**Coil inspection cell with a robot arm**

**Who needs it and why**
- Small winding shops still check air-core coils by hand, which ties up one person a shift.
- They need a stand-alone cell: a closed cabinet with a six-axis robot arm on top. It takes coils from a tray, inspects them and sorts good from bad.
- These shops have no robot engineer, so trays must go in only the right way.

**What it handles**
- Coils 42 mm across, 24 mm bore, 10 mm wide, 55 g, with soft enamel. Two tinned 1 mm ends reach 31 mm to either side of the centre.
- At least 40 coils a load, with room for 40 good ones and 20 rejects.
- Pictures of each coil from above and of its whole face, and its resistance in milliohms without the error of the test leads.

**Targets**
- 40 cells a year.
- Arm payload 3 kg, gripper included, held at full stretch over two shifts a day.
- At most 1,400 x 1,400 mm on the floor, 1,800 mm high with the arm parked, and 300 kg.
- Trays loaded standing, on a deck 700 to 900 mm high.
- 230 V single phase, 1,500 W with the arm's controller.
- Stop buttons at both sides and the rear. A stop or power cut must not drop the arm or trap a coil.

**What it must fit**
- Grippers to ISO 9409-1-31.5-4-M5, 120 mm long.
- Our existing arm controller, which stands outside: 18 mm cable, heavy-duty plug size 16B.
- Shop air at 6 bar. The customer fences the cell.

**Cost and making**
- Works cost of about €35,000. The arm is our own, so that we can supply spares.
- We are a small machine builder. There is no money for moulds or casting dies, and two fitters assemble each cell.

## Design

## What the brief loads

The worst standing load is the arm stretched level with 3 kg. With its centre at the tip of a 120 mm gripper, the payload alone gives the shoulder joint J2 3 × 9.81 × 0.782 m = 23.0 N m. With the links I estimate 68 N m. Because it is held over two shifts, it must lie within rated torque, not peak.

## Reaching every pocket

**1. The arm rides on a slide.** With a 120 mm gripper pointing down into a tray, the wrist centre is about 204 mm below J2. The 290 mm upper arm and 286 mm forearm then reach √(576² − 204²) + 20 = 559 mm from J1. A fixed arm in the middle of the slide's travel needs 575 mm to the feed tray's far corner. Fixed 160 mm further forward, it gets there, but the far end of the tray's middle row then lies within the 30° behind it that J1 cannot turn to. On a slide along the cabinet's depth it shifts for each row, and no feed pocket needs more than about 511 mm.

**2. The far tray takes the rejects.** Its middle column needs 532 mm, and its last one would need 647 mm. It therefore has pockets in its near half only: 8 columns by 3 rows, 24 in all. The feed and output trays have 45 each.

**3. A rack drives the slide.** A screw with its motor at the end would take up most of the 130 mm that the deck has behind the bed. With a rack, the motor rides on the carriage.
- Force: 0.32 N m × 16 / 0.018 m = 284 N before losses, rated 255 N. That accelerates the estimated 41 kg at about 6 m/s².
- Ends: at 500 mm/s the carriage holds 5.1 J, and each end buffer takes 10 J. With the motor still pushing at 700 N over the 9 mm stroke it is 5.1 + 6.3 = 11.4 J: missed, so larger buffers are needed. At 700 N peak it brakes in 7 mm, and the sensors trip 15 mm before the buffers.
- Rails: at rest, J2's 68 N m and 17 kg standing 85 mm off the bed's middle put about 0.2 kN on each block, and the weight adds 0.1 kN. The blocks are rated 6.37 kN.

## Six joints with the wires inside

**4. Hollow reducers with belts at J1 to J4.** A motor in line with J1 or J4 would block the wire way, and in line with J2 or J3 it would stick out at the side. With the motor beside it, J1 keeps a 23 mm passage and J4 one of 14 mm. J5 also has a belt, so its motor lies back in the forearm. J6 is driven directly.

| Axis | Needs, N m | Reducer rated | Motor through gearing, before losses |
|---|---|---|---|
| J1 | acceleration only | 63 | 135 |
| J2 | 68 | 87 | 169 |
| J3 | about 27 | 40 | 85 |
| J4 | about 7, wrist bent | 16 | 27 |
| J5 | about 7 | 7.8 | 17 |
| J6 | 29 N × gripper offset | 5.4 | 8 |

J1 turns an estimated 3.5 kg m² with the load at the flange, so 63 N m brings it to 270°/s in about 0.26 s. By its own rating, J6 carries the full payload up to 0.18 m off its axis; J5 allows less with a 120 mm gripper. Every motor in the arm has a spring-applied brake. J2's holds 1.5 × 133 = 200 N m before losses against 68, and those of J3, J4 and J5 hold 200, 32 and 41 against 27, 7 and 7, so a power cut does not drop the arm.

J1's end buffer takes about 10 J. With the load at the tip of a 120 mm gripper, J1 turns 3.5 + 3 × (0.80² − 0.68²) = 4.0 kg m², and full speed brings ½ × 4.0 × 4.7² = 44 J. The buffer covers about half speed, so the stop from full speed is missed: the controller's limits and the brake, which should do the rest, can fail. The buffer, its screw, the top of the base's box under them and the shoulder's lug must be sized to stop the arm from full speed, with the load at the gripper's tip and the motor still pushing; this may cost J1 at most 10° at each end, as the feed tray's last column, 494 mm to its side, then needs 494 / cos 25° = 545 mm instead of 511, of the 559 within reach.

**5. Forks at J2, J3 and J5.** A one-sided joint would leave all the tilting load to the reducer's bearing. Here a 45 x 68 mm ball bearing on a hollow trunnion carries the other side. The trunnion's 38 mm bore takes the wires across the joint.

**6. Sand-cast A356 links.** The upper arm fits a block of 151 × 410 × 136 mm, about 23 kg of aluminium, for a casting of about 2.5 kg. Milling it from solid loses on cost, and a casting die never pays at 40 a year. Patterns and cores give 4.5 mm walls, and in return the shape needs draft, here 2 in 100. The flat near cheeks of the upper arm and forearm are milled from 6061 plate. They come off, so that the next link can be put in from the side.

**7. Sintered PA12 covers.** Seven covers with 2.5 mm walls need no mould.

## Looking at a coil and measuring it

**8. Cameras on a fixed portal.** On the flange, a camera would use up payload and send its cable through six joints. The welded portal of 32 mm tube carries one camera above and one at the side. In the inspection nest the coil lies on two plain pins that stand out of a cheek behind it. Heads of 6 mm would keep it from sliding off, but reach 1 mm over its rim and hide that from the side camera. The pins therefore end 1.5 mm behind the coil's face, with rounded ends to spare the enamel.

**9. Four probes, two on each coil end.** One carries the current and the other senses the voltage, so lead resistance drops out. An air-driven pad holds the coil down. Its slide table moves 30 mm aside to let the arm in.

**10. Springs clear the probes and pad.** Without air, springs draw the probes and pad back. A closed-centre valve would hold the table where it stands. Over the test station that would trap the coil, which stands 22 mm deep with the raised pad less than 4 mm above it. The table's valve therefore vents both sides in its centre position, so that the table can be pushed aside by hand: the pad is clear of the coil after 10 + 5 = 15 mm of the 30 mm stroke. The table's first stroke after a stop may be abrupt and has to be tried.

**11. Acetal trays and nests.** Acetal is softer than metal against the enamel. Only the inspection nest's polished pins and the test station's painted seat are metal. Two 8 mm dowels, placed unevenly, let each tray sit one way round only.

## A cabinet within 300 kg

**12. Sawn 105 x 36 mm aluminium profile under a 6 mm steel deck.** The deck weighs 1.21 × 1.20 × 0.006 × 7,850 = 68 kg. At 12 mm it would take the estimated 250 to 275 kg to 318 kg or more. Instead, the slide's bed is screwed through the deck into two cross bearers.

**13. Stop buttons.** Those at the sides sit in pans and end level with the deck's edge. The rear one stands out 31 mm.

## Cables and hoses

- One harness runs inside the arm and is tied at both sides of each joint that it crosses. It has 420 mm to twist in at J1 and 289 mm at J4.
- The controller's 18 mm cable is clamped beside the base, so it does not pull on the plug. Its loop over the slide's 500 mm stroke has no guide yet.
- The slide motor's cables run in an energy chain to a drive in the cabinet.
- A regulator sets the air to 5 bar.

## How the pieces are made

- Seven arm castings: sand cast, milled and painted.
- Rails, posts and bearers: sawn and tapped. The bed is extruded, with its rail and rack seats milled in one set-up.
- Deck, floor, panels and motor plates: laser-cut, and bent where needed.
- Trunnions, reducer pulleys and tool flange: turned.
- Trays and nests: milled acetal.
- Bought: motors, reducers, bearings, belts, rails, rack, gearhead, cameras, cylinders, valves and controls.

## Order of assembly and service

1. Frame, floor, controls, front and rear panels, fixed side sheets, deck.
2. Bed, rails, rack and buffers; then the carriage, the arm's base with its J1 drive, and the slide drive.
3. Fixture, trays, portal and cameras.
4. The arm, from shoulder to flange, each drive with its link.
5. Connector plate, covers and side service panels.

For service, the side panels open the cabinet, and the encoder battery comes out with its door.

## Check against the brief

- **Coils:** met; 45 in, 45 good, 24 rejects, for 40, 40 and 20.
- **Pictures and resistance:** provided for; the nest's pins end 14 − 10.5 = 3.5 mm in front of the coil's middle and its face lies at 5 mm, so they hide none of it. But the coil's middle lies 45 mm above the side camera's axis and 40 mm beside the top one's: whether the lenses take it in whole must be worked out, or the cameras moved. Whether the coil stays put on pins without heads, and the accuracy, are to be tested.
- **Payload 3 kg at full stretch:** to be tested; the estimates are 68 of 87 N m at J2 and, with the least to spare, about 7 of 7.8 N m at J5.
- **Floor space:** met; 1,221 x 1,231 mm of 1,400 x 1,400 over the mains inlet and rear button.
- **Height:** met; 1,607 of 1,800 mm parked.
- **Mass:** estimated at 250 to 275 kg; to be weighed.
- **Deck height:** met; 770 mm, within 700 to 900.
- **Power:** 1,500 W budgeted, 1,200 W of it for the arm's controller on its own plug; to be measured.
- **Stops:** buttons at both sides and the rear; a coil under the table is freed by pushing the table aside by hand (point 10); behaviour at a stop and a power cut to be tested.
- **Gripper, controller cable and air:** met at the interfaces; the gripper's way in under the portal, to the inspection nest and the test station, is missed straight down: the wrist centre would lie at 908 + 207 = 1,115 mm, in the beam (from 1,108 mm up), and the flange meets the slide table. A slanted way must be worked out, or nests and portal moved, then tested.
- **Trays one way round:** met; turned round, a hole misses its dowel by 25 mm. But the reject tray also fits the output place, so it needs dowel places of its own.
- **Cost:** not costed. Sand castings, sintered covers and sawn profile serve it; all parts and the bed's extrusion die are still to be priced.
- **Two fitters, 40 cells a year:** hours not worked out; the 68 kg deck needs a hoist.

Still open:
- The arm harness twists more than jacketed robot cable is rated for, so it is a wear part, changed whole. It needs cable rated for J4's 160° in 289 mm, or less twist per metre there and at J1, and a life test.
- The slide's pinion runs bare and the arm sweeps beyond the cabinet, so the cell must not run without its fence. The pinion needs a cover, and the buyer must confirm a fence outside the arm's reach.
- The first elbow and wrist castings should be X-rayed for voids.

Still missing from the model below:
- J1's end stop: no release without it.
- The slide's larger buffers and the cable's guide: likewise.

design.py (build123d, millimetres) builds the pieces and their assembly, and ends with product, the parts list, where each made piece names the folder of its shop programs. Part 1 of 6:

FILE: design.py
"""Coil inspection cell: a six-axis arm on a rack-driven slide, three trays and a camera portal on a profile cabinet."""

import math
from functools import cache
from types import SimpleNamespace as Sizes

from build123d import *


DRAFT = 0.02  # slope of the patterns, which are drawn along y
STOCK = 2  # on cast faces that are milled
WALL = 4.5  # of the castings
SHELL = 2.5  # of the covers
LEAD = 0.5  # lead-in chamfers
PITCH = {3: 0.5, 4: 0.7, 5: 0.8, 6: 1.0, 8: 1.25, 10: 1.5}
CLEAR = {3: 3.4, 4: 4.5, 5: 5.5, 6: 6.6, 8: 9, 10: 11}
HEAD = {3: 5.5, 4: 7, 5: 8.5, 6: 10, 8: 13, 10: 16}
TIGHT = {4: 3.98, 5: 4.98, 6: 5.98, 8: 7.98}  # reamers for pressed pins
SINK = {3: 6, 4: 8, 5: 10, 6: 11, 8: 15, 10: 18}
WASHER, WASHER_T = {3: (3.2, 6), 4: (4.3, 8)}, 0.5  # ISO 7092
SPOT, SPOT_STOCK = {3: 6.5, 4: 8.5}, 1.5  # spot faces under the washers
ZERO_PIN = 4  # the gauge pin with which J1, J2 and J3 are set to zero
SEAM = 0.6  # depth of the covers' styling lines, which are twice as wide

# The arm's axes
FOOT_X, FOOT_Z = -94, 846
BASE_H = 201
SHOULDER_Z = BASE_H + 1
J2_X, J2_Z = 20, 176  # from the shoulder's underside
UPPER_ARM = 290
J4_Z = 20
FOREARM = 285
J4_X = 139  # the forearm's rear face, from J3
FLANGE_X = 87

# Hollow strain wave units, servo motors, belts and bearings
UNIT_25 = Sizes(size=25, od=115, flange=9, pcd=102, n=12, m=4, body=90, depth=27.5, out=21, length=55.5, bore=29, shaft=35,
                out_d=76, out_pcd=57, out_n=12, out_m=4, in_d=42, in_pcd=35.5, grams=(1428, 420, 200))
UNIT_20 = Sizes(size=20, od=95, flange=8, pcd=84, n=12, m=3, body=74, depth=25.5, out=19, length=51.5, bore=21, shaft=26,
                out_d=62, out_pcd=46, out_n=8, out_m=4, in_d=34, in_pcd=27.5, grams=(938, 276, 120))
UNIT_17 = Sizes(size=17, od=84, flange=7, pcd=74, n=12, m=3, body=64, depth=28.5, out=20, length=56.5, bore=19, shaft=24,
                out_d=54, out_pcd=40, out_n=12, out_m=3, in_d=32, in_pcd=25.5, grams=(680, 200, 120))
UNIT_14 = Sizes(size=14, od=73, flange=6, pcd=65, n=8, m=3, body=57, out=18, out_d=53, out_pcd=47, out_n=8, out_m=3,
                recess=40, recess_h=4.5, centre=14, shaft_end=7, grams=(230, 140, 30))
PILOT = 2  # depth to which a link is centred on a reducer's output
FRAME_60 = dict(frame=60, flange=6, spigot=50, pcd=70, m=4, shaft=14, shaft_l=23, flat=19, tap=0, rotor=30, brake=32, encoder=18, plate=4, belt_z=17)
FRAME_40 = dict(frame=40, flange=5, spigot=30, pcd=46, m=3, shaft=8, shaft_l=19, flat=15, tap=0, rotor=19, brake=30, encoder=16, plate=3, belt_z=14.5)
MOTOR_400 = Sizes(**FRAME_60, watts=400, length=112, torque=1.27, hold=1.5, grams=(760, 320, 400, 70), outlet="side sockets")
MOTOR_200 = Sizes(**FRAME_60, watts=200, length=96, torque=0.64, hold=1.5, grams=(490, 230, 400, 70), outlet="leads with plugs")
MOTOR_100 = Sizes(**FRAME_40, watts=100, length=94, torque=0.32, hold=0.38, grams=(270, 100, 200, 40), outlet="tail sockets")
MOTOR_50 = Sizes(**FRAME_40, watts=50, length=80, torque=0.16, hold=0.38, grams=(190, 70, 200, 40), outlet="tail sockets")
HUB_L, HUB_WEB, END_TAP = 8.5, 1.5, 9  # a size 14 wave generator is screwed to the end of its shaft
WRIST_MOTOR = Sizes(**{**vars(MOTOR_50), "flat": HUB_L, "tap": END_TAP, "outlet": "side sockets"})
SLIDE_MOTOR = Sizes(**{**FRAME_40, "brake": 0, "shaft_l": 11, "flat": 7.5}, watts=100, length=66, torque=0.32, hold=0, grams=(280, 90, 0, 40), outlet="moulded cables")
SLEEVE_1_PCD, SLEEVE_4_PCD = 42, 26
SOCKET_H = 4  # the motors' socket blocks
BELT_5M = Sizes(pitch=5, width=9, back=1.17, land=0.57, tooth=1.94, half=1.55, groove=3.4, sunk=0.45, flank=6, tip=0.45)
BELT_3M = Sizes(pitch=3, width=6, back=0.8, land=0.38, tooth=1.15, half=0.95, groove=2.1, sunk=0.23, flank=12, tip=0.3)
STAGE_1 = Sizes(belt=BELT_5M, small=24, large=32, teeth=50)
STAGE_2 = Sizes(belt=BELT_5M, small=24, large=32, teeth=80)
STAGE_3 = Sizes(belt=BELT_5M, small=24, large=32, teeth=88)
STAGE_4 = Sizes(belt=BELT_3M, small=24, large=40, teeth=60)
STAGE_5 = Sizes(belt=BELT_3M, small=24, large=32, teeth=88)
SUPPORT = Sizes(bore=45, od=68, width=12, seat=67.98, shoulder=65.6, journal=44.983)  # bearing 6909: tight outside, sliding on 45 g6
TRUNNION = Sizes(pilot=48, pilot_l=9, play=1, flange=62, flange_t=4, recess=62.6, pcd=55, bore=38, wall=8)
GRIPS = {"J1": 9, "J2": 9, "J3": 7, "J4": 8, "J5": 5, "J6": 2}  # from a reducer's output to the heads of its screws


def pitch_radius(belt, teeth):
    return teeth * belt.pitch / (2 * math.pi)


def centres(stage):
    """Distance between a belt's two axes."""
    step = pitch_radius(stage.belt, stage.large - stage.small)
    free = stage.belt.pitch * (stage.teeth - (stage.small + stage.large) / 2)
    return round((free + math.sqrt(free ** 2 - 8 * step ** 2)) / 4, 2)


def input_end(unit):
    """How far the input end of a hollow unit lies behind its seat."""
    return unit.length - unit.out - 1


def belt_plane(unit, belt):
    return input_end(unit) + 1 + belt.width / 2


# Base
BASE_R0, BASE_R1 = 96, 101
FOOT, FOOT_H = 190, 33
FOOT_OPEN_Y = 68  # half the width of the opening in the foot
TOES, TOE_Y, TOE_H, TOE_GRIP = [(-90, -50), (26, 90)], 117, 24, 12
FOOT_SCREWS = [(x, y) for x in (-70, 50) for y in (-104, 104)]  # sunk in the toes from above
BASE_EARTH, J1_ZERO = (-104, 20, 38), (-76, -40)  # earth screw; hole in which the gauge pin meets the shoulder's milled back
FOOT_DOWELS = [(20, -80), (20, 80)]
BOX_X, BOX_CREASE, BOX_Z0, BOX_Z1 = -194, -154, 12, 198
BOX_SIDE = [(64, 12), (68, 48), (80, 87), (85, 135), (80, 198)]  # half width, height
BOX_SCREWS = [(s * y, z) for s in (-1, 1) for y, z in ((54, 21), (73, 108), (70, 189))]
J1_SEAT = SHOULDER_Z + PILOT - UNIT_25.out
J1_FACE = J1_SEAT - belt_plane(UNIT_25, BELT_5M) - MOTOR_400.belt_z
J1_SLOTS = [(u, v) for u in (-15, 3) for v in (-45, 45)]
STOP_X, STOP_Z, STOP_D, STOP_H = -117, 199, 22, 16
STOP_L, STOP_FOOT = 38, (26, 2.5)  # the J1 buffer is long the way it is struck, and its steel sleeve stands on a foot
STOP_BOSS_D, STOP_BOSS_L = 22, 18  # takes the J1 buffer's screw
PANEL_T = 4
SOCKET_Y, SOCKET_Z, SOCKET_T, SOCKET_HOLES = 34, 108, 4, (32, 103)  # heavy-duty housing, size 16B
DOOR_Y, DOOR_Z, DOOR, DOOR_T, DOOR_HOLES = -28, 108, (64, 112), 1.5, (52, 100)
BOARD, BOARD_HOLES, BOARD_PLUG, STANDOFF = (46, 84, 1.6), (38, 76), (-11, -20), 8
TOW_Y, TOW_Z, TOW_CLAMP, TOW_CABLE = 215, (36, 82), (30, 44, 31), 18  # the connector plate's arm, behind the box, clamps the controller's cable
TOW_SCREWS = [(0, -15), (0, 15)]

# Shoulder, from the middle of its underside. An outline is a row of circles (x, z, radius; negative if hollow), anticlockwise
SHOULDER_LINE = [(-66, -40, 10), (150, -40, 10), (86, 90, -36), (21, 172, 68), (124, 88, 200)]
SHOULDER_PLAN = [(-12, 0, 101, 2), (0, 0, 101, 2), (20, 0, 101, 2.1), (60, 0, 101, 2.7), (110, 3, 100, 3.3), (176, 14, 98, 3.6), (250, 20, 92, 3.6)]  # z, x, half width, fullness
SHOULDER_EDGE = 9
FORK_2, ROOF, FLOOR_2 = 52, 100, PILOT + GRIPS["J1"] - WASHER_T + SPOT_STOCK
CHEEK_2 = 63  # the drive cheek's outer face
J2_SEAT = CHEEK_2 + MOTOR_400.belt_z - belt_plane(UNIT_25, BELT_5M)
J2_MOTOR = (-36, round(J2_Z - math.sqrt(centres(STAGE_2) ** 2 - (J2_X + 36) ** 2), 2))
EAR_SLOTS = [(u, v) for u in (-38, 38) for v in (-14.5, 14.5)]
CHEEK_2_SCREWS = [(-64, 11), (-6, 12), (46, 12), (38, 50), (36, 86), (16, 86)]
CHEEK_2_DOWELS = [(20, 12), (38, 68)]
SHOULDER_COVER_SCREWS = [(63, 12), (-66, 112), (58, 132), (-18, 214), (64, 210)]
CAP_Y, CAP_D, CAP_CROWN, CAP_PCD, CAP_HOLE, CAP_T = -95, 78, 64, 71, 63, 3
LID_X, LID, LID_SCREWS = -2, (76, 92), [(-2, -40), (-2, 40)]
PAD_D, LEDGE_PAD_D, PAD_H, PAD_STUD = 25, 16, 8, (5, 6)  # solid urethane stop pads, bonded to a plate with a stud
PAD_WALL = 9  # of the castings where a pad stands or strikes
HUMP_X, HUMP_SCREWS = -74, [(y, z) for y in (-42, 42) for z in (16, 88)]
HUMP_LINE = [(100, 1), (97, 50), (91, 93), (80, 100)]  # radius, height

# Upper arm, from J2
KNEE = (-27, 142)
BARREL_LINE = [(0, 0, 67), (280, 170, -252), (-28, 140, 56), (316, 107, 400)]
UPPER_LINE = [(*KNEE, 54), (229, 172, -200), (0, UPPER_ARM, 53), (270, 150, 351)]
WEB_LINE = [(-100, 217, 10), (-36, 187, -20), (48, 153, 10), (78, 360, 10), (-100, 360, 10)]  # the room in which the elbow swings
WEB_FEED_Z = 186  # above the J3 motor's screws the pads' wall runs on into the far cheek, which feeds it
FOLD = Sizes(angle=62.5, rear=86, front=81, edge=30)  # a hollow in the front lets the forearm turn while J3 lies on its pad
BARREL_Y, FLARE_R, FLARE_FOOT = 50, 81, 57  # outside its foot the flare passes between the shoulder's cheeks
J3_ZERO, CHEEK_3_EARS = 58, [(51, 29), (55, -22)]  # the hole in the pointer and the lobes beside it, from J3
FORK_3, LAP_3, CHEEK_3 = 56, 64, 72
J3_SEAT = CHEEK_3 + MOTOR_200.belt_z - belt_plane(UNIT_20, BELT_5M)
J3_MOTOR = (KNEE[0], round(UPPER_ARM - math.sqrt(centres(STAGE_3) ** 2 - KNEE[0] ** 2), 2))
CHEEK_3_SCREWS = [(-56, 110), (2, 110), (14, 156), (-63, 194), (-34, 195)]
CHEEK_3_DOWELS = [(-70, 160), (-27, 98)]
UPPER_COVER_SCREWS = [(-70, 129), (16, 129), (-63, 222), (24, 222), (0, 334)]
UPPER_CROWN = [(0, 3), (8, 3.6), (15, 6), (21, 10.5), (25.5, 17), (28.5, 26), (30, 38)]  # height, inset
UPPER_SEAMS = (20, 130)  # height of the line round the crown; z of the line across it

# Elbow, from J3
ELBOW_ROWS = [(3, -68, 17), (20, -66, 18), (40, -60, 22), (65, -50, 31), (90, -42, 42), (115, -36, 50), (144, -34, 52)]  # x, underside, edge radius
ELBOW_TOP, ELBOW_Y = 74, 54
ELBOW_RIB = (42, 82)  # along x
HATCH_X, HATCH_Y, HATCH_SCREWS = -22, 35, [(y, z) for y in (-27, 27) for z in (-55, 61)]
J4_SEAT = J4_X + PILOT - UNIT_17.out
J4_FACE = J4_SEAT - belt_plane(UNIT_17, BELT_3M) - MOTOR_100.belt_z
J4_MOTOR_Z = J4_Z - centres(STAGE_4)
J4_STOP = Sizes(r=48.5, pin=4, length=16, sunk=12, groove=5, depth=3.5, angle=163)  # a pin in a groove
J4_SLOTS = [(77, -10), (69, 27), (15, 27)]
BELT_WINDOW = Sizes(at=(80, 12), d=30, rim=34, sunk=1)  # the J4 belt is hooked on and tried through it

# Forearm and wrist, from the wrist centre
FOREARM_X = J4_X - FOREARM
FOREARM_LINE = [(0, 0, 43), (-100, -447, 500), (-113, 21, 32), (-113, -21, 32), (-100, 447, 500)]
FOREARM_COVER_LINE = [(0, 0, 43), (-100, -447, 500), (-104, 12, 41), (-104, -12, 41), (-100, 447, 500)]
FOREARM_CROWN = [(0, 2), (8, 2.4), (14, 4), (19, 7.5), (22.5, 13), (24.5, 20), (25.5, 30)]
THROAT_LINE = [(-72, 0, -21), (-78, -64, 6), (56, -64, 6), (56, 64, 6), (-78, 64, 6)]  # the room in which the wrist swings
COLLAR_R = 54
FORK_5, CHEEK_5, J5_SEAT = 43, 51, 48
J5_MOTOR_X = -centres(STAGE_5)
J5_SLOTS = [(u, v) for u in (-11, 11) for v in (-31, 31)]
CHEEK_5_SCREWS = [(x, s * z) for s in (-1, 1) for x, z in ((-134, 17), (-104, 42))]
CHEEK_5_DOWELS = [(-122, 38), (-122, -38)]
FOREARM_COVER_SCREWS = [(x, s * z) for s in (-1, 1) for x, z in ((-87, 45), (-18, 38.5))]
USER_X, USER_Z, USER_D, USER_HOLES = -108, 55, 18, 22
WRIST_Y, WRIST_R, WRIST_FRONT, ADAPTER_T, NOSE_X = 41, 39.5, 56, 6, 73
WRIST_LINE = [(0, 0, 41), (-12, 0, 35)]
J5_STOP = Sizes(r=38, pin=4, length=12, sunk=7, groove=4.5, depth=3.5, angle=120.5)  # a pin in a groove
WRIST_EARS, WRIST_EAR_Y, STRIP_T = [(13, -25.5), (13, 25.5)], -24.5, 2.5  # for the strip that holds the J6 wires
BEAD_L = 114
ISO_FLANGE = Sizes(spigot=40, recess=20, recess_h=6, pcd=31.5, m=5, pin=5, disc=60, disc_t=5)  # ISO 9409-1-31.5-4-M5

WIDTH, DEPTH, DECK_Z, DECK_T, DECK_R, FLOOR_T = 1210, 1200, 770, 6, 33, 5
PROFILE_W, PROFILE_H, PORT, PORT_D, LAND, LIP, CORE_H = 105, 36, 8, 6.8, 31, 5.5, 15
PROFILE_QUARTER = [(21, 5), (32, 10), (47, 10), (47, 4.5), (52.5, 4.5), (52.5, 14), (52, 16), (50.5, 17.5), (48.5, 18), (15, 18), (15, 15), (26, 15), (26, 11.5), (17, 7.5)]
PROFILE_VOIDS = [(36, 48, 12.3, 15.7), (14.5, 18.5, -4.5, 4.5)]
SPAN = WIDTH - 2 * PROFILE_W
RAIL_X, RAIL_Y, POST_Y, BEARER_Y = (WIDTH - PROFILE_W) / 2, (DEPTH - PROFILE_W) / 2, (DEPTH - PROFILE_H) / 2, 290
LOW_Z, HIGH_Z = FLOOR_T + PROFILE_H / 2, DECK_Z - DECK_T - PROFILE_H / 2
POST_L = HIGH_Z - LOW_Z - PROFILE_H
MIDDLE_Z = (LOW_Z + HIGH_Z) / 2
FIXINGS = (-400, 0, 400)  # screws along a rail
PLATE_SCREWS = [(s * (RAIL_X + LAND), y) for s in (-1, 1) for y in FIXINGS] + [(x, s * (RAIL_Y + LAND)) for s in (-1, 1) for x in FIXINGS]
SHEET, PANEL_R, PANEL_FLANGE = 1.5, 4, 34
PANEL_GAP = 1  # over the front and rear panels, shimmed at their screws
PANEL_H = POST_L - PANEL_GAP
BATTEN, BATTEN_T, BATTEN_X, BATTEN_L = 25, 4, 598, 1124
SIDE_H, FIXED_W, SIDE_GAP = 683, 300, 2  # each side has a fixed sheet in front and a service panel behind it
FIXED_Y = (FIXED_W - BATTEN_L) / 2
FIXED_SCREWS, SIDE_SCREWS = ([(y, s * (POST_L / 2 - 14)) for s in (-1, 1) for y in row] for row in ((-530, -294), (-230, 150, 530)))
INLET_Z, INLET_PITCH = 386, 44
PAN = Sizes(z=635, flange=124, mouth=100, floor=80, depth=27, screws=104)  # sinks a stop button flush into each fixed sheet

# Slide
BED_X, SOLE_T, BED_Y0, BED_Y1 = -159, 6, -550, 470
BED_HALF = [(97.5, 0), (97.5, 30), (109.5, 33), (109.5, 46), (72, 46), (72, 28), (52, 28), (52, 22)]
BED_W, BED_TOP_W, BED_H, BED_STEP, BED_FLOOR = 2 * BED_HALF[0][0], 2 * BED_HALF[3][0], BED_HALF[3][1], BED_HALF[5][1], BED_HALF[7][1]
BED_SCREWS, BED_SINK = [(x, y) for x in (-38, 38) for s in (-1, 1) for y in (s * BEARER_Y - LAND, s * BEARER_Y + LAND)], 9  # into the bearers
GUSSET_Y = (-460, 360)
STROKE, GAUGE, BLOCK_PITCH = 500, 180, 240
GUIDE = Sizes(length=836, width=15, height=10, pitch=40, holes=21, block_w=32, block_l=58.8, top=16, screws=25, tap=4)  # miniature profile rail 15
GUIDE_SCREWS = [(0, (k - (GUIDE.holes - 1) / 2) * GUIDE.pitch) for k in range(GUIDE.holes)]
BUFFER = Sizes(d=21, length=18, stroke=9, joules=10, floor=2.5, x=-9, z=20, block=(32, 24, 32), grip=22, striker=158)  # axial dampers in the bed's channel
CARRIAGE_W, CARRIAGE_Y0, CARRIAGE_Y1, CARRIAGE_T = 264, -270, 172, 8
CLAMP_D, CLAMP_HOLES = 7.5, [(-60, y) for y in (-240, -110, 20, 150)]  # hold the carriage on the mill
BLOCK_SINK = 3.5  # the block screws lie flush under the base
DATUM_H, RACK_DATUM_H = 1.5, 4  # milled shoulders for the right rail, its blocks and the rack
MODULE, PINION_TEETH, RACK_TEETH, RACK = 1.5, 24, 118, 17
DRIVE_X, DRIVE_Y, GEARHEAD_HOLES, GEARHEAD_SPIGOT, GEARHEAD_RATIO = 33, -148, (66, 44), 40, 16
MESH_PLAY = 1.6  # the gearhead slides so far across the rack while the backlash is set
RACK_X = DRIVE_X + MODULE * PINION_TEETH / 2
RACK_SCREWS = [(9, y) for y in (-250, -125, 0, 125, 250)]
CHAIN = Sizes(width=51, height=14, rise=93, fixed=-225, moving=-246, length=475, holes=36)  # its length covers the stroke and the buffers' travel
CHAIN_BEND = round((CHAIN.fixed + CHAIN.moving - CHAIN.length + math.pi * (CHAIN.rise - CHAIN.height) / 2) / 2)
RISER_H = BED_FLOOR + CHAIN.rise - CHAIN.height - BED_H - GUIDE.top - CARRIAGE_T
DUCT_Y, DUCT_D = -170, 32  # the slide's cables go down here
FLAG_X, FLAG_Y, FLAG_SCREWS = 117, 140, [(9, -8), (9, 8)]
FLAG = (15, 28, 3, 30)  # angle: legs, wall, length
TRIP, WORKING = STROKE / 2 - 15, STROKE / 2 - 20  # the sensors switch twice the braking distance before the buffers

# Trays and coils
TRAY, TRAY_ROWS = (252, 200, 33), (-64, 0, 64)
TRAY_PINS, TRAY_PIN = [(-110, -85), (110, 60)], Sizes(d=8, proud=4, hole=8.4, depth=6)  # a tray fits one way round only
TRAYS = [(-472.5, -230), (160.5, -230), (434.5, -230)]
COIL_D, COIL_BORE, COIL_W, COIL_PITCH, COILS, POCKET = 42, 24, 10, 16.5, 15, (11, 50, 22)
COIL_ENDS = Sizes(d=1, z=1.5, reach=31)  # the two tinned wire ends, which lie on the tray and clock the coil
MOUTH = 1.5  # lead-in of the pockets and nests
POCKETS = [((k - (COILS - 1) / 2) * COIL_PITCH, y) for y in TRAY_ROWS for k in range(COILS)]
REJECT_POCKETS = [(x, y) for x, y in POCKETS if x <= 0]  # the half of the far tray that the arm reaches from above

# Portal and fixture
PORTAL_X, PORTAL_Y, PORTAL_W, PORTAL_H, TUBE, TUBE_WALL, TUBE_R = 376, 50, 420, 370, 32, 4, 5
SHOE, SHOE_SCREWS = (48, 100, 6), [(-8, -36), (-8, 36)]
POST_PITCH = PORTAL_W - TUBE
PORTAL_POST_L = PORTAL_H - SHOE[2] - TUBE / 2
CAMERA_X, CAMERA_Z, CAMERA, CAMERA_HOLES, CAMERA_PLATE_T = 322.5, 852, (36, 32, 34), 18, 4
SENSOR_POST, SENSOR_X, SENSOR_Y, SENSOR_Z = (33, 33, 178), 257.5, -6, 909
SENSOR, SENSOR_TURN, HOLDER_W, HOLDER_T = (20, 12, 24), 40, 24, 14  # the sensor is turned to look at the middle of the winding in the inspection nest
TEST_X, TEST_Y, NEST_X = 390.5, 120, 362
PLATE_Z, PLATE_T, PLATE_X = 813, 18, (256, 382, 493)
RISER_X, RISER_SCREWS, PILLAR = 377, [(-24, -16), (-24, 16), (31, -16), (31, 16)], (304, 60)
PILLAR_R, PILLAR_HOLES = 27, Sizes(d=8, depth=6, angle=-105, levels=(13, 25))
TEST_SEAT, TEST_NEST, PROBE_WAY = 3, (17, 86, 19), (4.5, 3)  # depth of the coil's seat; the nest; width and depth of the probes' grooves
# The inspection nest is open toward the side camera: its coil lies on two plain pins that stand out of the far cheek and end behind its face
NEST = Sizes(width=33, length=56, shoulder=36, neck=21, floor=43, cheek=5, top=53, seat=45, pin=4, pin_hole=3.9, pin_l=14, pin_y=14, pin_round=1)
PROBE_X, PROBE_PITCH, PROBE_STROKE, PROBE_REACH = (316, 433), 48, 7.5, (48.5, 16.5)
PROBE_Z = PLATE_Z + PLATE_T - TEST_SEAT + COIL_D / 2 + COIL_ENDS.z
CYLINDER = Sizes(length=60, width=24, height=18, stroke=10, back=0.5, stands=6, plate=3, holes=16, feet=[(-8, -8.5), (-44, 8.5)], sides=(-21, -51))
AIR_PORT = (-30, 8.5)  # a cylinder takes its air behind the piston, beside the switches' grooves
TABLE_X, TABLE_Z, TABLE_STROKE, HANGER_T = 382, 991, 30, 4
HANGER_SCREWS, VALVE_SCREWS, VALVE_Z = (947, 973), (822, 885), 810
METER_X, METER_Y = 570, -60
AIR_Y, AIR_Z, AIR_SCREWS = 300, 62, [(0, -30), (0, 30)]  # filter regulator behind the meter
REED_D, REED_L, REED_SUNK = 3, 14, 1.2  # magnetic switches in the cylinders' grooves

# Controls in the cabinet
SERVO_DRIVE = Sizes(x=-159, y=-110, length=150, width=44, height=160, sockets={
    "motor": ("pluggable 5.08 5", 0, -60), "feedback": ("pluggable 3.81 5", 0, -32), "bus": ("RJ45", 0, -2), "stop": ("pluggable 3.81 6", 0, 28), "mains": ("pluggable 5.08 3", 0, 58)})
POWER_SUPPLY = Sizes(x=-330, y=180, length=159, width=97, height=30, sockets={"mains": ("ferrule", -22, 68), "24 V": ("ferrule", 13, 68), "safety": ("ferrule", 34, 68)})
CONTROLLER = Sizes(x=180, y=180, length=230, width=170, height=90, sockets={
    "24 V": ("pluggable 5.08 2", -60, 90), "bus": ("RJ45", -60, -60), "top camera": ("RJ45", -15, -30), "side camera": ("RJ45", 20, -30),
    "home": ("pluggable 3.81 3", -30, -95), "limit": ("pluggable 3.81 3", -20, 90), "presence": ("pluggable 3.81 3", 60, -95),
    "valves": ("pluggable 3.81 5", 60, -10), "meter": ("pluggable 3.81 4", 60, 40), "light": ("pluggable 3.81 2", 15, 20),
    "arm": ("RJ45", 20, 90), "valve supply": ("pluggable 5.08 3", -60, 30)})
SAFETY = Sizes(x=-120, y=290, length=150, width=100, height=110, sockets={
    "24 V": ("pluggable 5.08 2", -26, 18), "left stop": ("pluggable 3.81 4", -26, -18), "right stop": ("pluggable 3.81 4", 26, -54),
    "rear stop": ("pluggable 3.81 4", -26, 54), "guard": ("pluggable 3.81 10", 24, 54), "arm": ("pluggable 3.81 8", 26, 18),
    "drive": ("pluggable 3.81 6", -26, -54), "valves": ("pluggable 5.08 3", 26, -18)})
TERMINALS = Sizes(x=-440, y=-406, length=60, width=90, height=48, sockets={
    "earth": ("ferrule", 0, -18), "inlet": ("ferrule", 0, -6), "drive": ("ferrule", 0, 6), "supply": ("ferrule", 0, 18)})
TIE_MOUNT = (12, 22, 7)
FLOOR_TIES = [(-310, -400, 90), (-215, -290, 0), (-215, -160, 0), (-350, -270, 0), (-350, -70, 0), (-405, 130, 0)]  # x, y, turn: three toward the drive, three toward the supply
STOP_BUTTON = (400, -270)  # on the rear panel
REAR_SOCKETS = {"Link": (160, -100), "Guard": (80, -100), "Network": (-200, -100)}
EARTH_POINTS = [(-340, -465), (100, -400), (-100, 400), (-400, -100), (400, -100), (-430, -300), (430, -300), (-280, -230)]  # for the terminals, the six panels and the deck
BOND_Z, STUD_L, NUT_H, LUG_T = 170, 16, 5, 1
CABLE_POST, CABLE_POSTS = (16, DECK_Z - DECK_T - FLOOR_T), [(-159, -215), (280, 170)]
GROMMET_D, GROMMET_BORE = 20, 15
GROMMETS = [(BED_X + 114, -60), (BED_X - 114, 440), (182, 150), (SENSOR_X, SENSOR_Y - 45), (480, 190), (BED_X, DUCT_Y + 3)]


# ---------------------------------------------------------------- features

X, Y, Z = Vector(1, 0, 0), Vector(0, 1, 0), Vector(0, 0, 1)
UP = (Align.CENTER, Align.CENTER, Align.MIN)
DOWN = (Align.CENTER, Align.CENTER, Align.MAX)
OVER = Rot(180, 0, 0)


def seat(at, out, across=None):
    """A place on a face, with its z pointing out of the face."""
    return Location(Plane(at, x_dir=across or (Z if abs(out.X) else X), z_dir=out))


def ring(place, pcd, count, start=0):
    return [place * Rot(0, 0, start + k * 360 / count) * Pos(pcd / 2, 0, 0) for k in range(count)]


def spots(place, points):
    return [place * Pos(*point) for point in points]


def corners(u, v):
    return [(a * u / 2, b * v / 2) for a in (-1, 1) for b in (-1, 1)]


def on_x(x, points, way):
    return [seat((x, y, z), X * way) for y, z in points]


def on_y(y, points, way):
    return [seat((x, y, z), Y * way) for x, z in points]


def on_z(z, points, way=1):
    return [seat((x, y, z), Z * way) for x, y in points]


def each(frames, places):
    return [frame * place for frame in frames for place in places]


def raised(places, by, frame=Location()):
    return [frame * place * Pos(0, 0, by) for place in places]


def turned(profile, place=Location()):
    """The solid of revolution of (radius, height) points."""
    return place * Solid.revolve(Face(Wire.make_polygon([(r, 0, z) for r, z in profile])), 360, Axis.Z)


def rod(start, end, d):
    run = Vector(end) - Vector(start)
    return Solid.make_cylinder(d / 2, run.length, Plane(start, z_dir=run))


def block(x0, x1, y0, y1, z0, z1, r=0, about=Axis.Z):
    box = Solid.make_box(x1 - x0, y1 - y0, z1 - z0, Plane((x0, y0, z0)))
    return box.fillet(r, box.edges().filter_by(about)) if r else box


def drilled(places, d, depth, above=0.0):
    return [place * rod((0, 0, -depth), (0, 0, above), d) for place in places]


def sunk(places, m, depth, head):
    """Clearance holes for cap screws whose heads bear so far below the face."""
    return [turned([(0, -depth), (CLEAR[m] / 2, -depth), (CLEAR[m] / 2, -head), (SINK[m] / 2, -head), (SINK[m] / 2, 0), (0, 0)], place) for place in places]


def spot_faced(place, unit, depth):
    """The holes for a reducer's output screws; the place lies on the face under their washers."""
    hole, spot = CLEAR[unit.out_m] / 2, SPOT[unit.out_m] / 2
    return [turned([(0, -depth), (hole, -depth), (hole, 0), (spot, 0), (spot, 3), (0, 3)], one) for one in ring(place, unit.out_pcd, unit.out_n)]


def countersunk(places, m, depth):
    return [turned([(0, -depth), (CLEAR[m] / 2, -depth), (CLEAR[m] / 2, CLEAR[m] / 2 - 1.12 * m), (1.12 * m, 0), (0, 0)], place) for place in places]


def bored(place, d, depth):
    """A seat with a lead-in at its mouth."""
    return turned([(0, -depth), (d / 2, -depth), (d / 2, -LEAD), (d / 2 + LEAD, 0), (0, 0)], place)


def hole_and_slot(pair, d, depth):
    """For two dowels: the hole locates, and the slot that points at it clocks."""
    hole, slot = pair
    with BuildSketch(mode=Mode.PRIVATE) as face:
        SlotOverall(d + 1, d)
    return drilled([hole], d, depth) + [seat(slot.position, slot.z_axis.direction, hole.position - slot.position) * Solid.extrude(face.face(), -Z * depth)]


def cut(*tools):
    for tool in tools:
        add(tool, mode=Mode.SUBTRACT)


def outline(circles, y, inset=0.0):
    """The side view's wire that runs round a row of circles, moved in by inset."""
    rounds = [(Vector(x, y, z), r - inset) for x, z, r in circles]
    normals = []
    for (a, ra), (b, rb) in zip(rounds, rounds[1:] + rounds[:1]):
        normals.append(math.atan2(b.Z - a.Z, b.X - a.X) - math.acos((ra - rb) / (b - a).length))
    edges = []
    for k, (centre, r) in enumerate(rounds):
        way = math.copysign(1, r)
        sweep_angle = way * ((way * (normals[k] - normals[k - 1])) % (2 * math.pi))
        rays = [Vector(math.cos(t), 0, math.sin(t)) for t in (normals[k - 1] + f * sweep_angle for f in (0, 0.5, 1))]
        beyond, beyond_r = rounds[(k + 1) % len(rounds)]
        edges.append(Edge.make_three_point_arc(*(centre + ray * r for ray in rays)))
        edges.append(Edge.make_line(centre + rays[2] * r, beyond + rays[2] * beyond_r))
    return Wire(edges)


def frame_line(x0, x1, z0, z1, r):
    return [(x0 + r, z0 + r, r), (x1 - r, z0 + r, r), (x1 - r, z1 - r, r), (x0 + r, z1 - r, r)]


def slab(circles, y0, y1, inset=0.0):
    return Solid.extrude(Face(outline(circles, y0, inset)), Y * (y1 - y0))


def drafted(circles, y0, y1, inset=0.0):
    """A slab whose walls lean in from the parting."""
    levels = [y0, 0, y1] if y0 < 0 < y1 else [y0, y1]
    return Solid.make_loft([outline(circles, y, inset + DRAFT * abs(y)) for y in levels], ruled=True)


def on_draft(edge, t, y):
    """A place on the cast face that a drafted core leaves along an edge of its outline."""
    out = (edge % t).cross(Y)
    return seat(edge @ t + Y * y + out * DRAFT * abs(y), out - Y * math.copysign(DRAFT, y), edge % t)


def dome(circles, y, way, crown, wall=0.0):
    """A cover's crowned body on the face at y; with a wall, the room inside it."""
    rows = [(h - wall * math.sin(t) - (k == 0 and wall), inset + wall * math.cos(t))
            for k, (h, inset) in enumerate(crown) for t in [k / (len(crown) - 1) * math.pi / 2]]
    return Solid.make_loft([outline(circles, y + way * h, inset) for h, inset in rows])


def seams(circles, way, crown, *bands):
    """The styling lines of a cover, where bands cross its skin."""
    under = dome(circles, 0, way, crown, SEAM)
    return [band - under for band in bands]


def cover_holes(places, floor, reach=45):
    """Wells for M3 cap screws in a cover; the places lie on the face that it closes."""
    return [turned([(0, 0), (1.75, 0), (1.75, floor), (3.2, floor), (3.2, reach), (0, reach)], place) for place in places]


# ---------------------------------------------------------------- base


def box_section(x, inset=0.0, narrow=0.0):
    """The connector box across x: crowned above, waisted below."""
    z0, z1 = BOX_Z0 + inset, BOX_Z1 - inset
    side = [(y - inset - narrow, min(max(z, z0 + DRAFT * y), z1 - DRAFT * y)) for y, z in BOX_SIDE]
    edges = []
    for s in (-1, 1):
        p = [Vector(x, s * y, z) for y, z in side]
        edges += [Edge.make_line((x, 0, z0), p[0]), Edge.make_three_point_arc(*p[:3]),
                  Edge.make_three_point_arc(*p[2:]), Edge.make_line(p[4], (x, 0, z1))]
    face = Face(Wire(edges))
    return face.fillet_2d(5, [v for v in face.vertices() if abs(v.Y) > 1 and abs(v.Z - side[2][1]) > 1]).outer_wire()


def box_body(x0, inset=0.0):
    return Solid.make_loft([box_section(x0, inset, 2), box_section(BOX_CREASE, inset), box_section(-40, inset)], ruled=True)


J1_MOTOR_SEAT = seat((centres(STAGE_1), 0, J1_FACE), Z)
J1_PADS = spots(J1_MOTOR_SEAT * Pos(0, 0, MOTOR_400.plate) * OVER, J1_SLOTS)
BASE_BAR = (-92, 62)  # tie bar
EARTH_SEAT = seat(BASE_EARTH, -X)


@cache
def base_form():
    with BuildPart() as form:
        add(turned([(0, -6), (BASE_R0, -6), (BASE_R1, BASE_H), (BASE_R1, BASE_H + 6), (0, BASE_H + 6)], Rot(0, 0, 180)))
        add(box_body(BOX_X - 6))
        foot = block(-FOOT / 2 - 4, FOOT / 2 + 4, 1 - FOOT / 2, FOOT / 2 - 1, -6, FOOT_H + 4, 16)
        add(foot & drafted(frame_line(-FOOT / 2 - 1, FOOT / 2 + 1, -30, FOOT_H + 1, 11), -100, 100))
        add([drafted(frame_line(*span, -30, TOE_H + 2, 6), -TOE_Y, TOE_Y) for span in TOES])
        add(turned([(0, BOX_Z1 - 3), (14, BOX_Z1 - 3), (13, STOP_Z + 1), (0, STOP_Z + STOCK)], Pos(STOP_X, 0, 0)))
        add(drafted(frame_line(BOX_X - 4, 130, -4, BASE_H + 4, 4), -120, 120), mode=Mode.INTERSECT)
    return form.part


@cache
def base_core():
    """The room inside the base, with its prints."""
    with BuildPart() as core:
        add(turned([(0, 24), (BASE_R0 - WALL + 0.7, 24), (BASE_R1 - WALL, BASE_H - 9), (BASE_R1 - WALL - 4, BASE_H - 5), (68, BASE_H - 5), (64, BASE_H - 9),
                    (64, J1_SEAT - 6), (58, J1_SEAT - 12), (43, J1_SEAT - 12), (43, J1_SEAT + STOCK), (57, J1_SEAT + STOCK),
                    (57, BASE_H + 26), (0, BASE_H + 29)], Rot(0, 0, 180)))
        add(box_body(BOX_X + 11, WALL) - [block(-FOOT / 2 - 3, 0, -90, 90, 0, 26), rod((0, 0, 100), (0, 0, BASE_H), 150)])
        add(turned([(0, -28), (89, -24), (89, 30), (0, 30)]) & block(-95, 95, -FOOT_OPEN_Y, FOOT_OPEN_Y, -30, 40))
        add(drafted(frame_line(BOX_X - 30, BOX_X + 20, 30, 182, 6), -57, 57))
        for s in (-1, 1):  # ledges and pads above the motor plate
            cut(block(32, 66, *sorted((37 * s, 100 * s)), J1_FACE + 7, J1_FACE + 14, 3, Axis.Y),
                block(33, 65, *sorted((38 * s, 52 * s)), J1_FACE + MOTOR_400.plate - STOCK, J1_FACE + 10, 6))
        cut(rod((STOP_X, 0, STOP_Z - STOP_BOSS_L), (STOP_X, 0, STOP_Z), STOP_BOSS_D), rod((BASE_BAR[0], -100, BASE_BAR[1]), (BASE_BAR[0], 100, BASE_BAR[1]), 8))
        x, y, z = BASE_EARTH
        cut(block(x - STOCK, x + 13, y - 7, y + 7, 0, z + 7, 5, Axis.X))
    return core.part


def bottom_plate(play, thickness):
    with BuildSketch() as face:
        Circle(91.5 + play)
        Rectangle(200, 141 + 2 * play, mode=Mode.INTERSECT)
        fillet(face.vertices(), 9 + play)
    return Solid.extrude(face.face(), Z * thickness)


def make_bottom_cover():
    """Shut in between the base and the carriage."""
    with BuildPart() as cover:
        add(bottom_plate(0, SHEET))
    return cover.part


def make_base():
    with BuildPart() as base:
        add(base_form())
        cut(base_core())
        cut([block(-130, 130, -120, 120, -10, 0), block(-103, 130, -110, 110, BASE_H, BASE_H + 10), block(BOX_X - 10, BOX_X, -110, 110, 0, 220)])
        cut(drilled(on_z(BASE_H, [(0, 0)]), UNIT_25.od + 3, BASE_H - J1_SEAT) + drilled(on_z(STOP_Z, [(STOP_X, 0)]), 29, 0, 5))
        cut([bored(Pos(0, 0, J1_SEAT), UNIT_25.body, 14), bottom_plate(0.3, SHEET + 0.1),
             *(block(30, 68, y - 9, y + 9, J1_FACE, J1_FACE + MOTOR_400.plate) for y in (-45, 45))])
        cut(drilled(ring(Pos(0, 0, J1_SEAT), UNIT_25.pcd, UNIT_25.n), 4, 13) + drilled(J1_PADS, 4, 11)
            + drilled(on_z(STOP_Z, [(STOP_X, 0)]), 10, 19) + drilled(on_x(BOX_X, BOX_SCREWS, -1), 4, 9)
            + sunk(on_z(FOOT_H, FOOT_SCREWS), 10, FOOT_H, FOOT_H - TOE_GRIP) + drilled(on_z(0, FOOT_DOWELS, -1), TIGHT[6], 10)
            + drilled(on_z(BASE_H, [J1_ZERO]), ZERO_PIN, 8) + drilled([EARTH_SEAT], 12, 0, 3), drilled([EARTH_SEAT], 4, 10))
    return base.part


# ---------------------------------------------------------------- shoulder


def plan_section(z, x, half, fullness, inset):
    turns = [math.pi + k * math.pi / 16 for k in range(32)]
    reach = [(abs(math.cos(t) / (BASE_R1 - inset)) ** fullness + abs(math.sin(t) / (half - inset)) ** fullness) ** (-1 / fullness) for t in turns]
    points = [Vector(x + r * math.cos(t), r * math.sin(t), z) for r, t in zip(reach, turns)]
    return Wire([Edge.make_spline(points, periodic=True, parameters=list(range(33)))])


@cache
def shoulder_half(inset):
    """The far half of the shoulder's skin: round at the foot, flattening toward J2, with a rolled edge."""
    plan = Solid.make_loft([plan_section(*row, inset) for row in SHOULDER_PLAN])
    side = Solid.make_loft([outline(SHOULDER_LINE, y, inset + DRAFT * y) for y in (-20, 110)], ruled=True)
    body = (plan & side).solid()
    crown = max(body.faces().filter_by(GeomType.BSPLINE), key=lambda face: face.area)
    rim = [edge for edge in crown.edges() if edge.center().Y > -19 and edge.center().Z > SHOULDER_PLAN[0][0] + 1]
    return (body.fillet(SHOULDER_EDGE - inset, rim) & block(-150, 150, 0, 150, -8, 300)).solid()


def shoulder_skin(y1, inset=0.0):
    return (shoulder_half(inset) & block(-150, 150, -1, y1, -20, 300)).solid().fuse(shoulder_half(inset).mirror(Plane.XZ))


J2_POINT = [(J2_X, J2_Z)]
ZERO_LUG, ZERO_LUG_Y = [(-33, 232, 4), (-33, 205, 4), (-6, 232, 4)], -78
SHOULDER_SOLE = frame_line(-120, 140, -4, 280, 5)
SHOULDER_BAR = (29, 60)  # tie bar
J2_ZERO = (-27, 227)
LEDGE_LINE = [(36, 98, 2), (62, 91, 2), (110, 91, 2), (110, 110, 2), (36, 110, 2)]  # the roof's front edge slopes as the upper arm does at its stop
LEDGE = outline(LEDGE_LINE, 0).edges().filter_by(GeomType.LINE).sort_by(Axis.X)[1]
J2_PADS, LEDGE_PADS = on_z(ROOF, [(-61, -30), (-61, 30)]), [on_draft(LEDGE, 0.29, y) for y in (-40, -23, 23, 40)]  # stop pads
J1_WASHERS = Pos(0, 0, FLOOR_2 - SPOT_STOCK)


@cache
def shoulder_form():
    with BuildPart() as form:
        add(shoulder_skin(FORK_2 + STOCK))
        add([drafted(frame_line(90, 119, -12, 17, 4), -8, 8),  # J1 stop lug
             drafted(ZERO_LUG, ZERO_LUG_Y, -40), drafted([(-15, 23, 8), (11, 23, 8)], -103, -90)])
        add(drafted(SHOULDER_SOLE, -110, 110), mode=Mode.INTERSECT)
    return form.part


@cache
def shoulder_core():
    """The motor tunnel, the cable way in the near cheek and the gap of the fork."""
    with BuildPart() as core:
        add(shoulder_skin(FORK_2 + STOCK + 1, WALL))
        cut([block(-150, 150, -150, 150, -20, 6), block(-150, 150, -FORK_2 - TRUNNION.wall, 150, ROOF - 5, 300, 5, Axis.X)])
        cut([rod((0, 0, 0), (0, 0, FLOOR_2), 86), rod((J2_X, CAP_Y + 8, J2_Z), (J2_X, -110, J2_Z), CAP_D + 4),
             rod((SHOULDER_BAR[0], -110, SHOULDER_BAR[1]), (SHOULDER_BAR[0], -21, SHOULDER_BAR[1]), 8)])
        cut([block(-80, 110, 36, 60, 0, 20, 3, Axis.X), block(-80, -66, -50, -34, 0, 99, 3), block(-80, -71, 30, 60, 0, 99, 3),
             block(-80, -67, 34, 60, 76, 99, 3)])
        cut(slab([(37, 40, 6), (110, 40, 6), (110, 110, 6), (13, 110, 6), (13, 84, 6), (25, 72, -6)], 36, 60))
        cut([block(33, 70, -60, 60, 83, ROOF), block(-80, -44, -60, 60, ROOF - PAD_WALL, ROOF),
             rod((J2_X, -FORK_2, J2_Z), (J2_X, -FORK_2 - TRUNNION.wall - SPOT_STOCK, J2_Z), TRUNNION.recess + 6)])
        add(drafted(LEDGE_LINE, -FORK_2, FORK_2 + 28) - block(30, 39, -14.5, 14.5, 80, ROOF + 1.5))
        add(drafted(frame_line(-92, 104, -14, ROOF + 12, 8), FORK_2 + STOCK, FORK_2 + 28) & drafted(SHOULDER_LINE, 0, 100, 2) & drafted(frame_line(-90, 80, 2, 130, 5), 0, 100))
        add(drafted(frame_line(-96, 112, ROOF + 1.5, 262, 6), -FORK_2, FORK_2 + 28))
        add(rod((0, 0, ROOF - 8), (0, 0, ROOF + 10), 68))
        add(drafted(frame_line(-100, -60, 26, 86, 8), -32, 32))
        add(turned([(0, 0), (30, 0), (28.5, 45), (0, 45)], seat((J2_X, -75, J2_Z), -Y)))
        add(rod((J2_X, -70, J2_Z), (J2_X, -40, J2_Z), TRUNNION.pilot - 2 * STOCK))
        add(slab(ZERO_LUG, -68, -45, -1) - slab(SHOULDER_LINE, -70, -40, 1))
    return core.part

def make_shoulder():
    with BuildPart() as shoulder:
        add(shoulder_form())
        cut(shoulder_core())
        cut([block(-130, 130, -110, 110, -10, 0)], block(-130, 130, FORK_2, 110, -10, 130), block(-90, HUMP_X, -66, 110, -10, ROOF + 4))
        cut([block(-90, 70, 3 - FORK_2, 60, ROOF, ROOF + 6), bored(OVER, UNIT_25.out_d, PILOT), *drilled(on_y(CAP_Y, J2_POINT, -1), CAP_D + 1, 0, 10)])
        cut(drilled([OVER], UNIT_25.shaft + 2, PILOT + 2) + [bored(on_y(CAP_Y, J2_POINT, -1)[0], CAP_HOLE, 12)])
        trunnion = on_y(-FORK_2 - TRUNNION.wall, J2_POINT, -1)[0]
        cut(drilled([trunnion], TRUNNION.recess, 0, STOCK) + drilled(on_y(-80, [J2_ZERO], -1), ZERO_PIN, 14))
        cut([*drilled([OVER], UNIT_25.bore - 2, 20), bored(trunnion, TRUNNION.pilot, 10)]
            + spot_faced(J1_WASHERS, UNIT_25, 12) + drilled(ring(OVER, SLEEVE_1_PCD, 2, 15), 3, 20)
            + drilled(ring(trunnion, TRUNNION.pcd, 4, 45), 3, 10) + drilled(ring(on_y(CAP_Y, J2_POINT, -1)[0], CAP_PCD, 8), 3, 9)
            + drilled(on_y(FORK_2, CHEEK_2_SCREWS, 1), 6, 14.5) + drilled(on_y(FORK_2, CHEEK_2_DOWELS, 1), TIGHT[5], 8)
            + drilled(on_z(ROOF, LID_SCREWS), 3, 6) + drilled(J2_PADS + LEDGE_PADS, PAD_STUD[0], PAD_WALL) + drilled(on_x(HUMP_X, HUMP_SCREWS, -1), 3, 9))
    return shoulder.part


J2_MOTOR_SEAT = seat((J2_MOTOR[0], CHEEK_2, J2_MOTOR[1]), Y, Z)


def motor_window(motor, turn):
    """The opening that passes a motor with its sockets, with room to tighten the belt along x."""
    half = motor.frame / 2 + 1
    with BuildSketch() as window:
        RectangleRounded(2 * half + 4, 2 * half, 5)
        with PolarLocations(half, 1, turn):
            RectangleRounded(2 * SOCKET_H + 3, 20, 4.2)
    return Solid.extrude(window.face(), -Z * 30)


@cache
def shoulder_cheek_form():
    with BuildPart() as form:
        add(shoulder_half(0.0) & drafted(SHOULDER_SOLE, FORK_2 - STOCK, CHEEK_2 + STOCK))
        boss = seat((J2_X, FORK_2 - STOCK, J2_Z), -Y)
        add(turned([(0, -1), (UNIT_25.od / 2 + 2.5, -1), (UNIT_25.od / 2 + STOCK, FORK_2 - J2_SEAT), (0, FORK_2 - J2_SEAT)], boss))
        cut(turned([(0, -20), (43.5, -20), (42.5, 0), (43.5, 20), (0, 20)], boss))
    return form.part


def make_shoulder_cheek():
    """The far cheek, which carries the whole J2 drive."""
    unit = on_y(J2_SEAT, J2_POINT, -1)[0]
    with BuildPart() as cheek:
        add(shoulder_cheek_form())
        cut(block(-130, 130, 20, FORK_2, -10, 260) - drilled([unit], UNIT_25.od, 20)[0], block(-130, 130, CHEEK_2, 90, -10, 260), block(-130, 130, 20, 90, -10, 0))
        cut([bored(unit, UNIT_25.body, 30), J2_MOTOR_SEAT * motor_window(MOTOR_400, -90)]
            + drilled(ring(unit, UNIT_25.pcd, UNIT_25.n), 4, 10) + drilled(spots(J2_MOTOR_SEAT, EAR_SLOTS), 4, 12)
            + sunk(on_y(CHEEK_2, CHEEK_2_SCREWS, 1), 6, 12, 2) + hole_and_slot(on_y(CHEEK_2, CHEEK_2_DOWELS, 1), 5, 12)
            + drilled(on_y(CHEEK_2, SHOULDER_COVER_SCREWS, 1), 3, 7))
    return cheek.part


def make_shoulder_cover():
    places = on_y(CHEEK_2, SHOULDER_COVER_SCREWS, 1)
    with BuildPart() as cover:
        add(shoulder_half(0.0) & block(-130, 130, CHEEK_2, 130, 0, 260))
        add(turned([(0, 0), (CAP_D / 2, 0), (CAP_D / 2, 9), (CAP_CROWN / 2, 11), (0, 12)], seat((J2_X, 89, J2_Z), Y)))
        cut(shoulder_half(SHELL).cut(block(-130, 130, 0, 130, -20, SHELL), *drilled(places, 11, 5, 45)))
        cut(cover_holes(places, 10))
    return cover.part


def make_shoulder_rear_cover():
    places = on_x(HUMP_X, HUMP_SCREWS, -1)
    (r0, z0), middle, (r1, z1), top = HUMP_LINE
    with BuildPart() as cover:
        for wall, mode in ((0, Mode.ADD), (SHELL, Mode.SUBTRACT)):
            with BuildSketch(Plane.XZ, mode=Mode.PRIVATE) as section:
                with BuildLine():
                    ThreePointArc((r0 - wall, z0 + wall), (middle[0] - wall, middle[1]), (r1 - wall, z1 - wall / 2))
                    Polyline((r1 - wall, z1 - wall / 2), (top[0] - wall / 2, top[1] - wall), (0, top[1] - wall), (0, z0 + wall), (r0 - wall, z0 + wall))
                make_face()
            hump = Rot(0, 0, 90) * Solid.revolve(section.sketch.face(), 180, Axis.Z) & block(-120, HUMP_X + wall, wall - FORK_2, FORK_2 - wall, 0, 120)
            add(hump.cut(*drilled(places, 10, 5, 40)) if wall else hump, mode=mode)
        cut(cover_holes(places, 2.5))
    return cover.part


# ---------------------------------------------------------------- upper arm

J3_POINT = [(0, UPPER_ARM)]
J3_MOTOR_SEAT = seat((J3_MOTOR[0], CHEEK_3, J3_MOTOR[1]), Y, Z)
J2_OUT = J2_SEAT - UNIT_25.out
J2_WASHERS = seat((0, J2_OUT - GRIPS["J2"] + WASHER_T, 0), -Y)
J2_ZERO_SEAT = on_y(-BARREL_Y, [(J2_ZERO[0] - J2_X, J2_ZERO[1] - J2_Z)], -1)
ARM_BAR, ARM_BRIDGE = (-33, 80), (-24, 172)  # tie bar and tie bridge
WEB_EDGES = outline(WEB_LINE, 0).edges().filter_by(GeomType.LINE).sort_by(Axis.Z)[:2]
J3_PADS = [seat(edge @ t, (edge % t).cross(Y), Y) for edge, t in zip(WEB_EDGES, (0.52, 0.6))]  # stop pads


@cache
def upper_arm_form():
    with BuildPart() as flare:  # the sides swell from the barrel to the covers
        with BuildSketch(Plane((KNEE[0], 0, KNEE[1]), x_dir=Z, z_dir=-X)):
            with BuildLine():
                for s in (-1, 1):
                    Polyline((FLARE_R, 0), (FLARE_R, s * (BARREL_Y - 0.1)), (FLARE_FOOT, s * (BARREL_Y + 1)))
                    TangentArc((FLARE_FOOT, s * (BARREL_Y + 1)), (52, s * (BARREL_Y + 5)), tangent=(FLARE_FOOT - FLARE_R, s * 1.1))
                    Polyline((52, s * (BARREL_Y + 5)), (0, s * (BARREL_Y + 5)), (0, 0))
            make_face()
        revolve(axis=Axis((KNEE[0], 0, KNEE[1]), Y))
    with BuildPart() as form:
        side = drafted(BARREL_LINE, -BARREL_Y, BARREL_Y)
        add(side.fillet(5, [edge for edge in side.edges() if abs(edge.center().Y) > BARREL_Y - 0.1]))
        add(drafted(BARREL_LINE, -70, 70, 4) & flare.part)
        add(drafted(UPPER_LINE, -LAP_3 - STOCK, CHEEK_3 + STOCK))
    return form.part


def fold_room(wall=0.0):
    """The room in which the forearm's covers turn about J4 when the arm is folded."""
    rear, j4 = J4_X - wall, Pos(0, 0, UPPER_ARM) * Rot(0, FOLD.angle, 0) * seat((0, 0, J4_Z), X)
    cone = turned([(0, rear), (FOLD.rear + wall, rear), (FOLD.front + wall, FOREARM), (0, FOREARM)])
    return j4 * cone.fillet(FOLD.edge + wall, cone.edges().group_by(Axis.Z)[0])


@cache
def upper_arm_core():
    """The room inside the upper arm, the gap of its fork and the hollow in its front."""
    with BuildPart() as core:
        room = slab(BARREL_LINE, WALL - BARREL_Y, BARREL_Y - WALL, WALL + 0.5)
        add(room.fillet(4, room.edges().filter_by(Plane.XZ)))
        add(slab(UPPER_LINE, 10 - LAP_3, CHEEK_3 - 9, WALL + 1))
        cut(slab(WEB_LINE, -80, 80, -WALL), slab(WEB_LINE, -30, 80, -PAD_WALL) - block(-100, 100, 30, 90, 0, WEB_FEED_Z), fold_room(WALL))
        cut([rod((0, J2_OUT - 4, 0), (0, 80, 0), UNIT_25.od + 14), rod((0, -80, 0), (0, 15 - BARREL_Y, 0), SUPPORT.od + 12),
             rod((ARM_BAR[0], -80, ARM_BAR[1]), (ARM_BAR[0], 80, ARM_BAR[1]), 8)])
        cut(drilled([J2_WASHERS], UNIT_25.out_d + 8, 70, SPOT_STOCK), drilled(J2_ZERO_SEAT, 12, 10))
        add(drafted(WEB_LINE, -LAP_3 - 24, FORK_3 + 0.5) - rod((0, J3_SEAT - STOCK, UPPER_ARM), (0, 80, UPPER_ARM), UNIT_20.od))
        add(fold_room() & drafted(frame_line(0, 80, 50, 170, 10), -BARREL_Y, BARREL_Y))
        add(turned([(0, J2_OUT + PILOT + STOCK), (57, J2_OUT + PILOT + STOCK), (57, BARREL_Y), (56, BARREL_Y + 24), (0, BARREL_Y + 24)], seat((0, 0, 0), Y)))
        add(turned([(0, -74), (29.5, -74), (30.5, -BARREL_Y), (30.5, -20), (20, -20), (20, 30), (0, 30)], seat((0, 0, 0), Y)))
        add([drafted(frame_line(-53, -1, 120, 179, 10), -LAP_3 - 24, 0), drafted(frame_line(-53, -1, 120, 166, 10), 0, CHEEK_3 + 24)])
        add(turned([(0, 40), (35.5, 40), (34, CHEEK_3 + 24), (0, CHEEK_3 + 24)], seat((0, 0, UPPER_ARM), Y)))
    return core.part


def make_upper_arm():
    unit = on_y(J3_SEAT, J3_POINT, -1)[0]
    with BuildPart() as arm:
        add(upper_arm_form())
        cut(upper_arm_core())
        cut([block(-100, 100, CHEEK_3, 90, 60, 360), block(-100, 100, -90, -LAP_3, 60, 360), *drilled([unit], UNIT_20.od + 1, 0, 5),
             rod((0, J2_OUT + PILOT, 0), (0, 70, 0), UNIT_25.od + 3), bored(seat((0, -BARREL_Y, 0), -Y), SUPPORT.seat, SUPPORT.width)])
        cut([bored(seat((0, J2_OUT + PILOT, 0), Y), UNIT_25.out_d, PILOT), rod((0, -45, 0), (0, -30, 0), SUPPORT.shoulder),
             bored(unit, UNIT_20.body, 30), J3_MOTOR_SEAT * motor_window(MOTOR_200, 180) & block(-100, 100, 60, 90, 0, 300)])
        cut(spot_faced(J2_WASHERS, UNIT_25, 10) + drilled(J2_ZERO_SEAT, ZERO_PIN, 7)
            + drilled(ring(unit, UNIT_20.pcd, UNIT_20.n, 15), 3, 9) + drilled(spots(J3_MOTOR_SEAT, EAR_SLOTS), 4, 10)
            + drilled(on_y(CHEEK_3, UPPER_COVER_SCREWS, 1), 3, 7) + drilled(J3_PADS, PAD_STUD[0], PAD_WALL + 1, 1)
            + drilled(on_y(-LAP_3, CHEEK_3_SCREWS, -1), 4, 11) + drilled(on_y(-LAP_3, CHEEK_3_DOWELS, -1), TIGHT[5], 6))
    return arm.part


def make_upper_arm_cheek():
    trunnion = on_y(-FORK_3 - TRUNNION.wall, J3_POINT, -1)[0]
    with BuildPart() as cheek:
        add(slab(UPPER_LINE, -CHEEK_3, -FORK_3, DRAFT * LAP_3))
        pointer = [(66, 0, 2), (44, 9, 3), (44, -9, 3)]
        lobes = [[(x, z, 5), (0.7 * x, 0.7 * z, 5)] for x, z in CHEEK_3_EARS]
        add([Pos(0, 0, UPPER_ARM) * slab(line, -CHEEK_3, -FORK_3) for line in (pointer, *lobes)])
        fillet(cheek.edges(Select.NEW).filter_by(Axis.Y), 3)
        cut(block(-100, 100, -LAP_3, 0, 60, 211))
        cut(slab([(0, UPPER_ARM, 37), (-20, 240, 24)], -80, -FORK_3 - TRUNNION.wall))  # cable bed
        cut([bored(trunnion, TRUNNION.pilot, 10), slab(frame_line(-51, -3, 122, 164, 8), -80, -50)]
            + drilled(on_y(-CHEEK_3, [(ARM_BRIDGE[0] + u, ARM_BRIDGE[1]) for u in (-6, 6)], -1), 6.6, 10) + drilled(on_y(-CHEEK_3, [(J3_ZERO, UPPER_ARM)], -1), ZERO_PIN, 20)
            + drilled(ring(trunnion, TRUNNION.pcd, 4, 45), 3, 10) + drilled(on_y(-CHEEK_3, UPPER_COVER_SCREWS, -1), 3, 8)
            + sunk(on_y(-CHEEK_3, CHEEK_3_SCREWS, -1), 4, 10, 4) + hole_and_slot(on_y(-CHEEK_3, CHEEK_3_DOWELS, -1), 5, 10))
    return cheek.part


def upper_arm_cover(way):
    places = on_y(0, UPPER_COVER_SCREWS, way)
    with BuildPart() as cover:
        add(dome(UPPER_LINE, 0, way, UPPER_CROWN))
        rim, knee = UPPER_SEAMS
        cut(*seams(UPPER_LINE, way, UPPER_CROWN, block(-100, 100, way * rim - SEAM, way * rim + SEAM, 60, 360),
                   block(-100, 100, *sorted((way * rim, way * 40)), knee - SEAM, knee + SEAM)))
        cut(dome(UPPER_LINE, 0, way, UPPER_CROWN, SHELL).cut(*drilled(places, 10, 5, 40)), cover_holes(places, 6))
    return cover.part


def make_upper_arm_belt_cover():
    return upper_arm_cover(1)


def make_upper_arm_cable_cover():
    return upper_arm_cover(-1)


# ---------------------------------------------------------------- elbow

J3_OUT = J3_SEAT - UNIT_20.out
J3_WASHERS = seat((0, J3_OUT - GRIPS["J3"] + WASHER_T, 0), -Y)
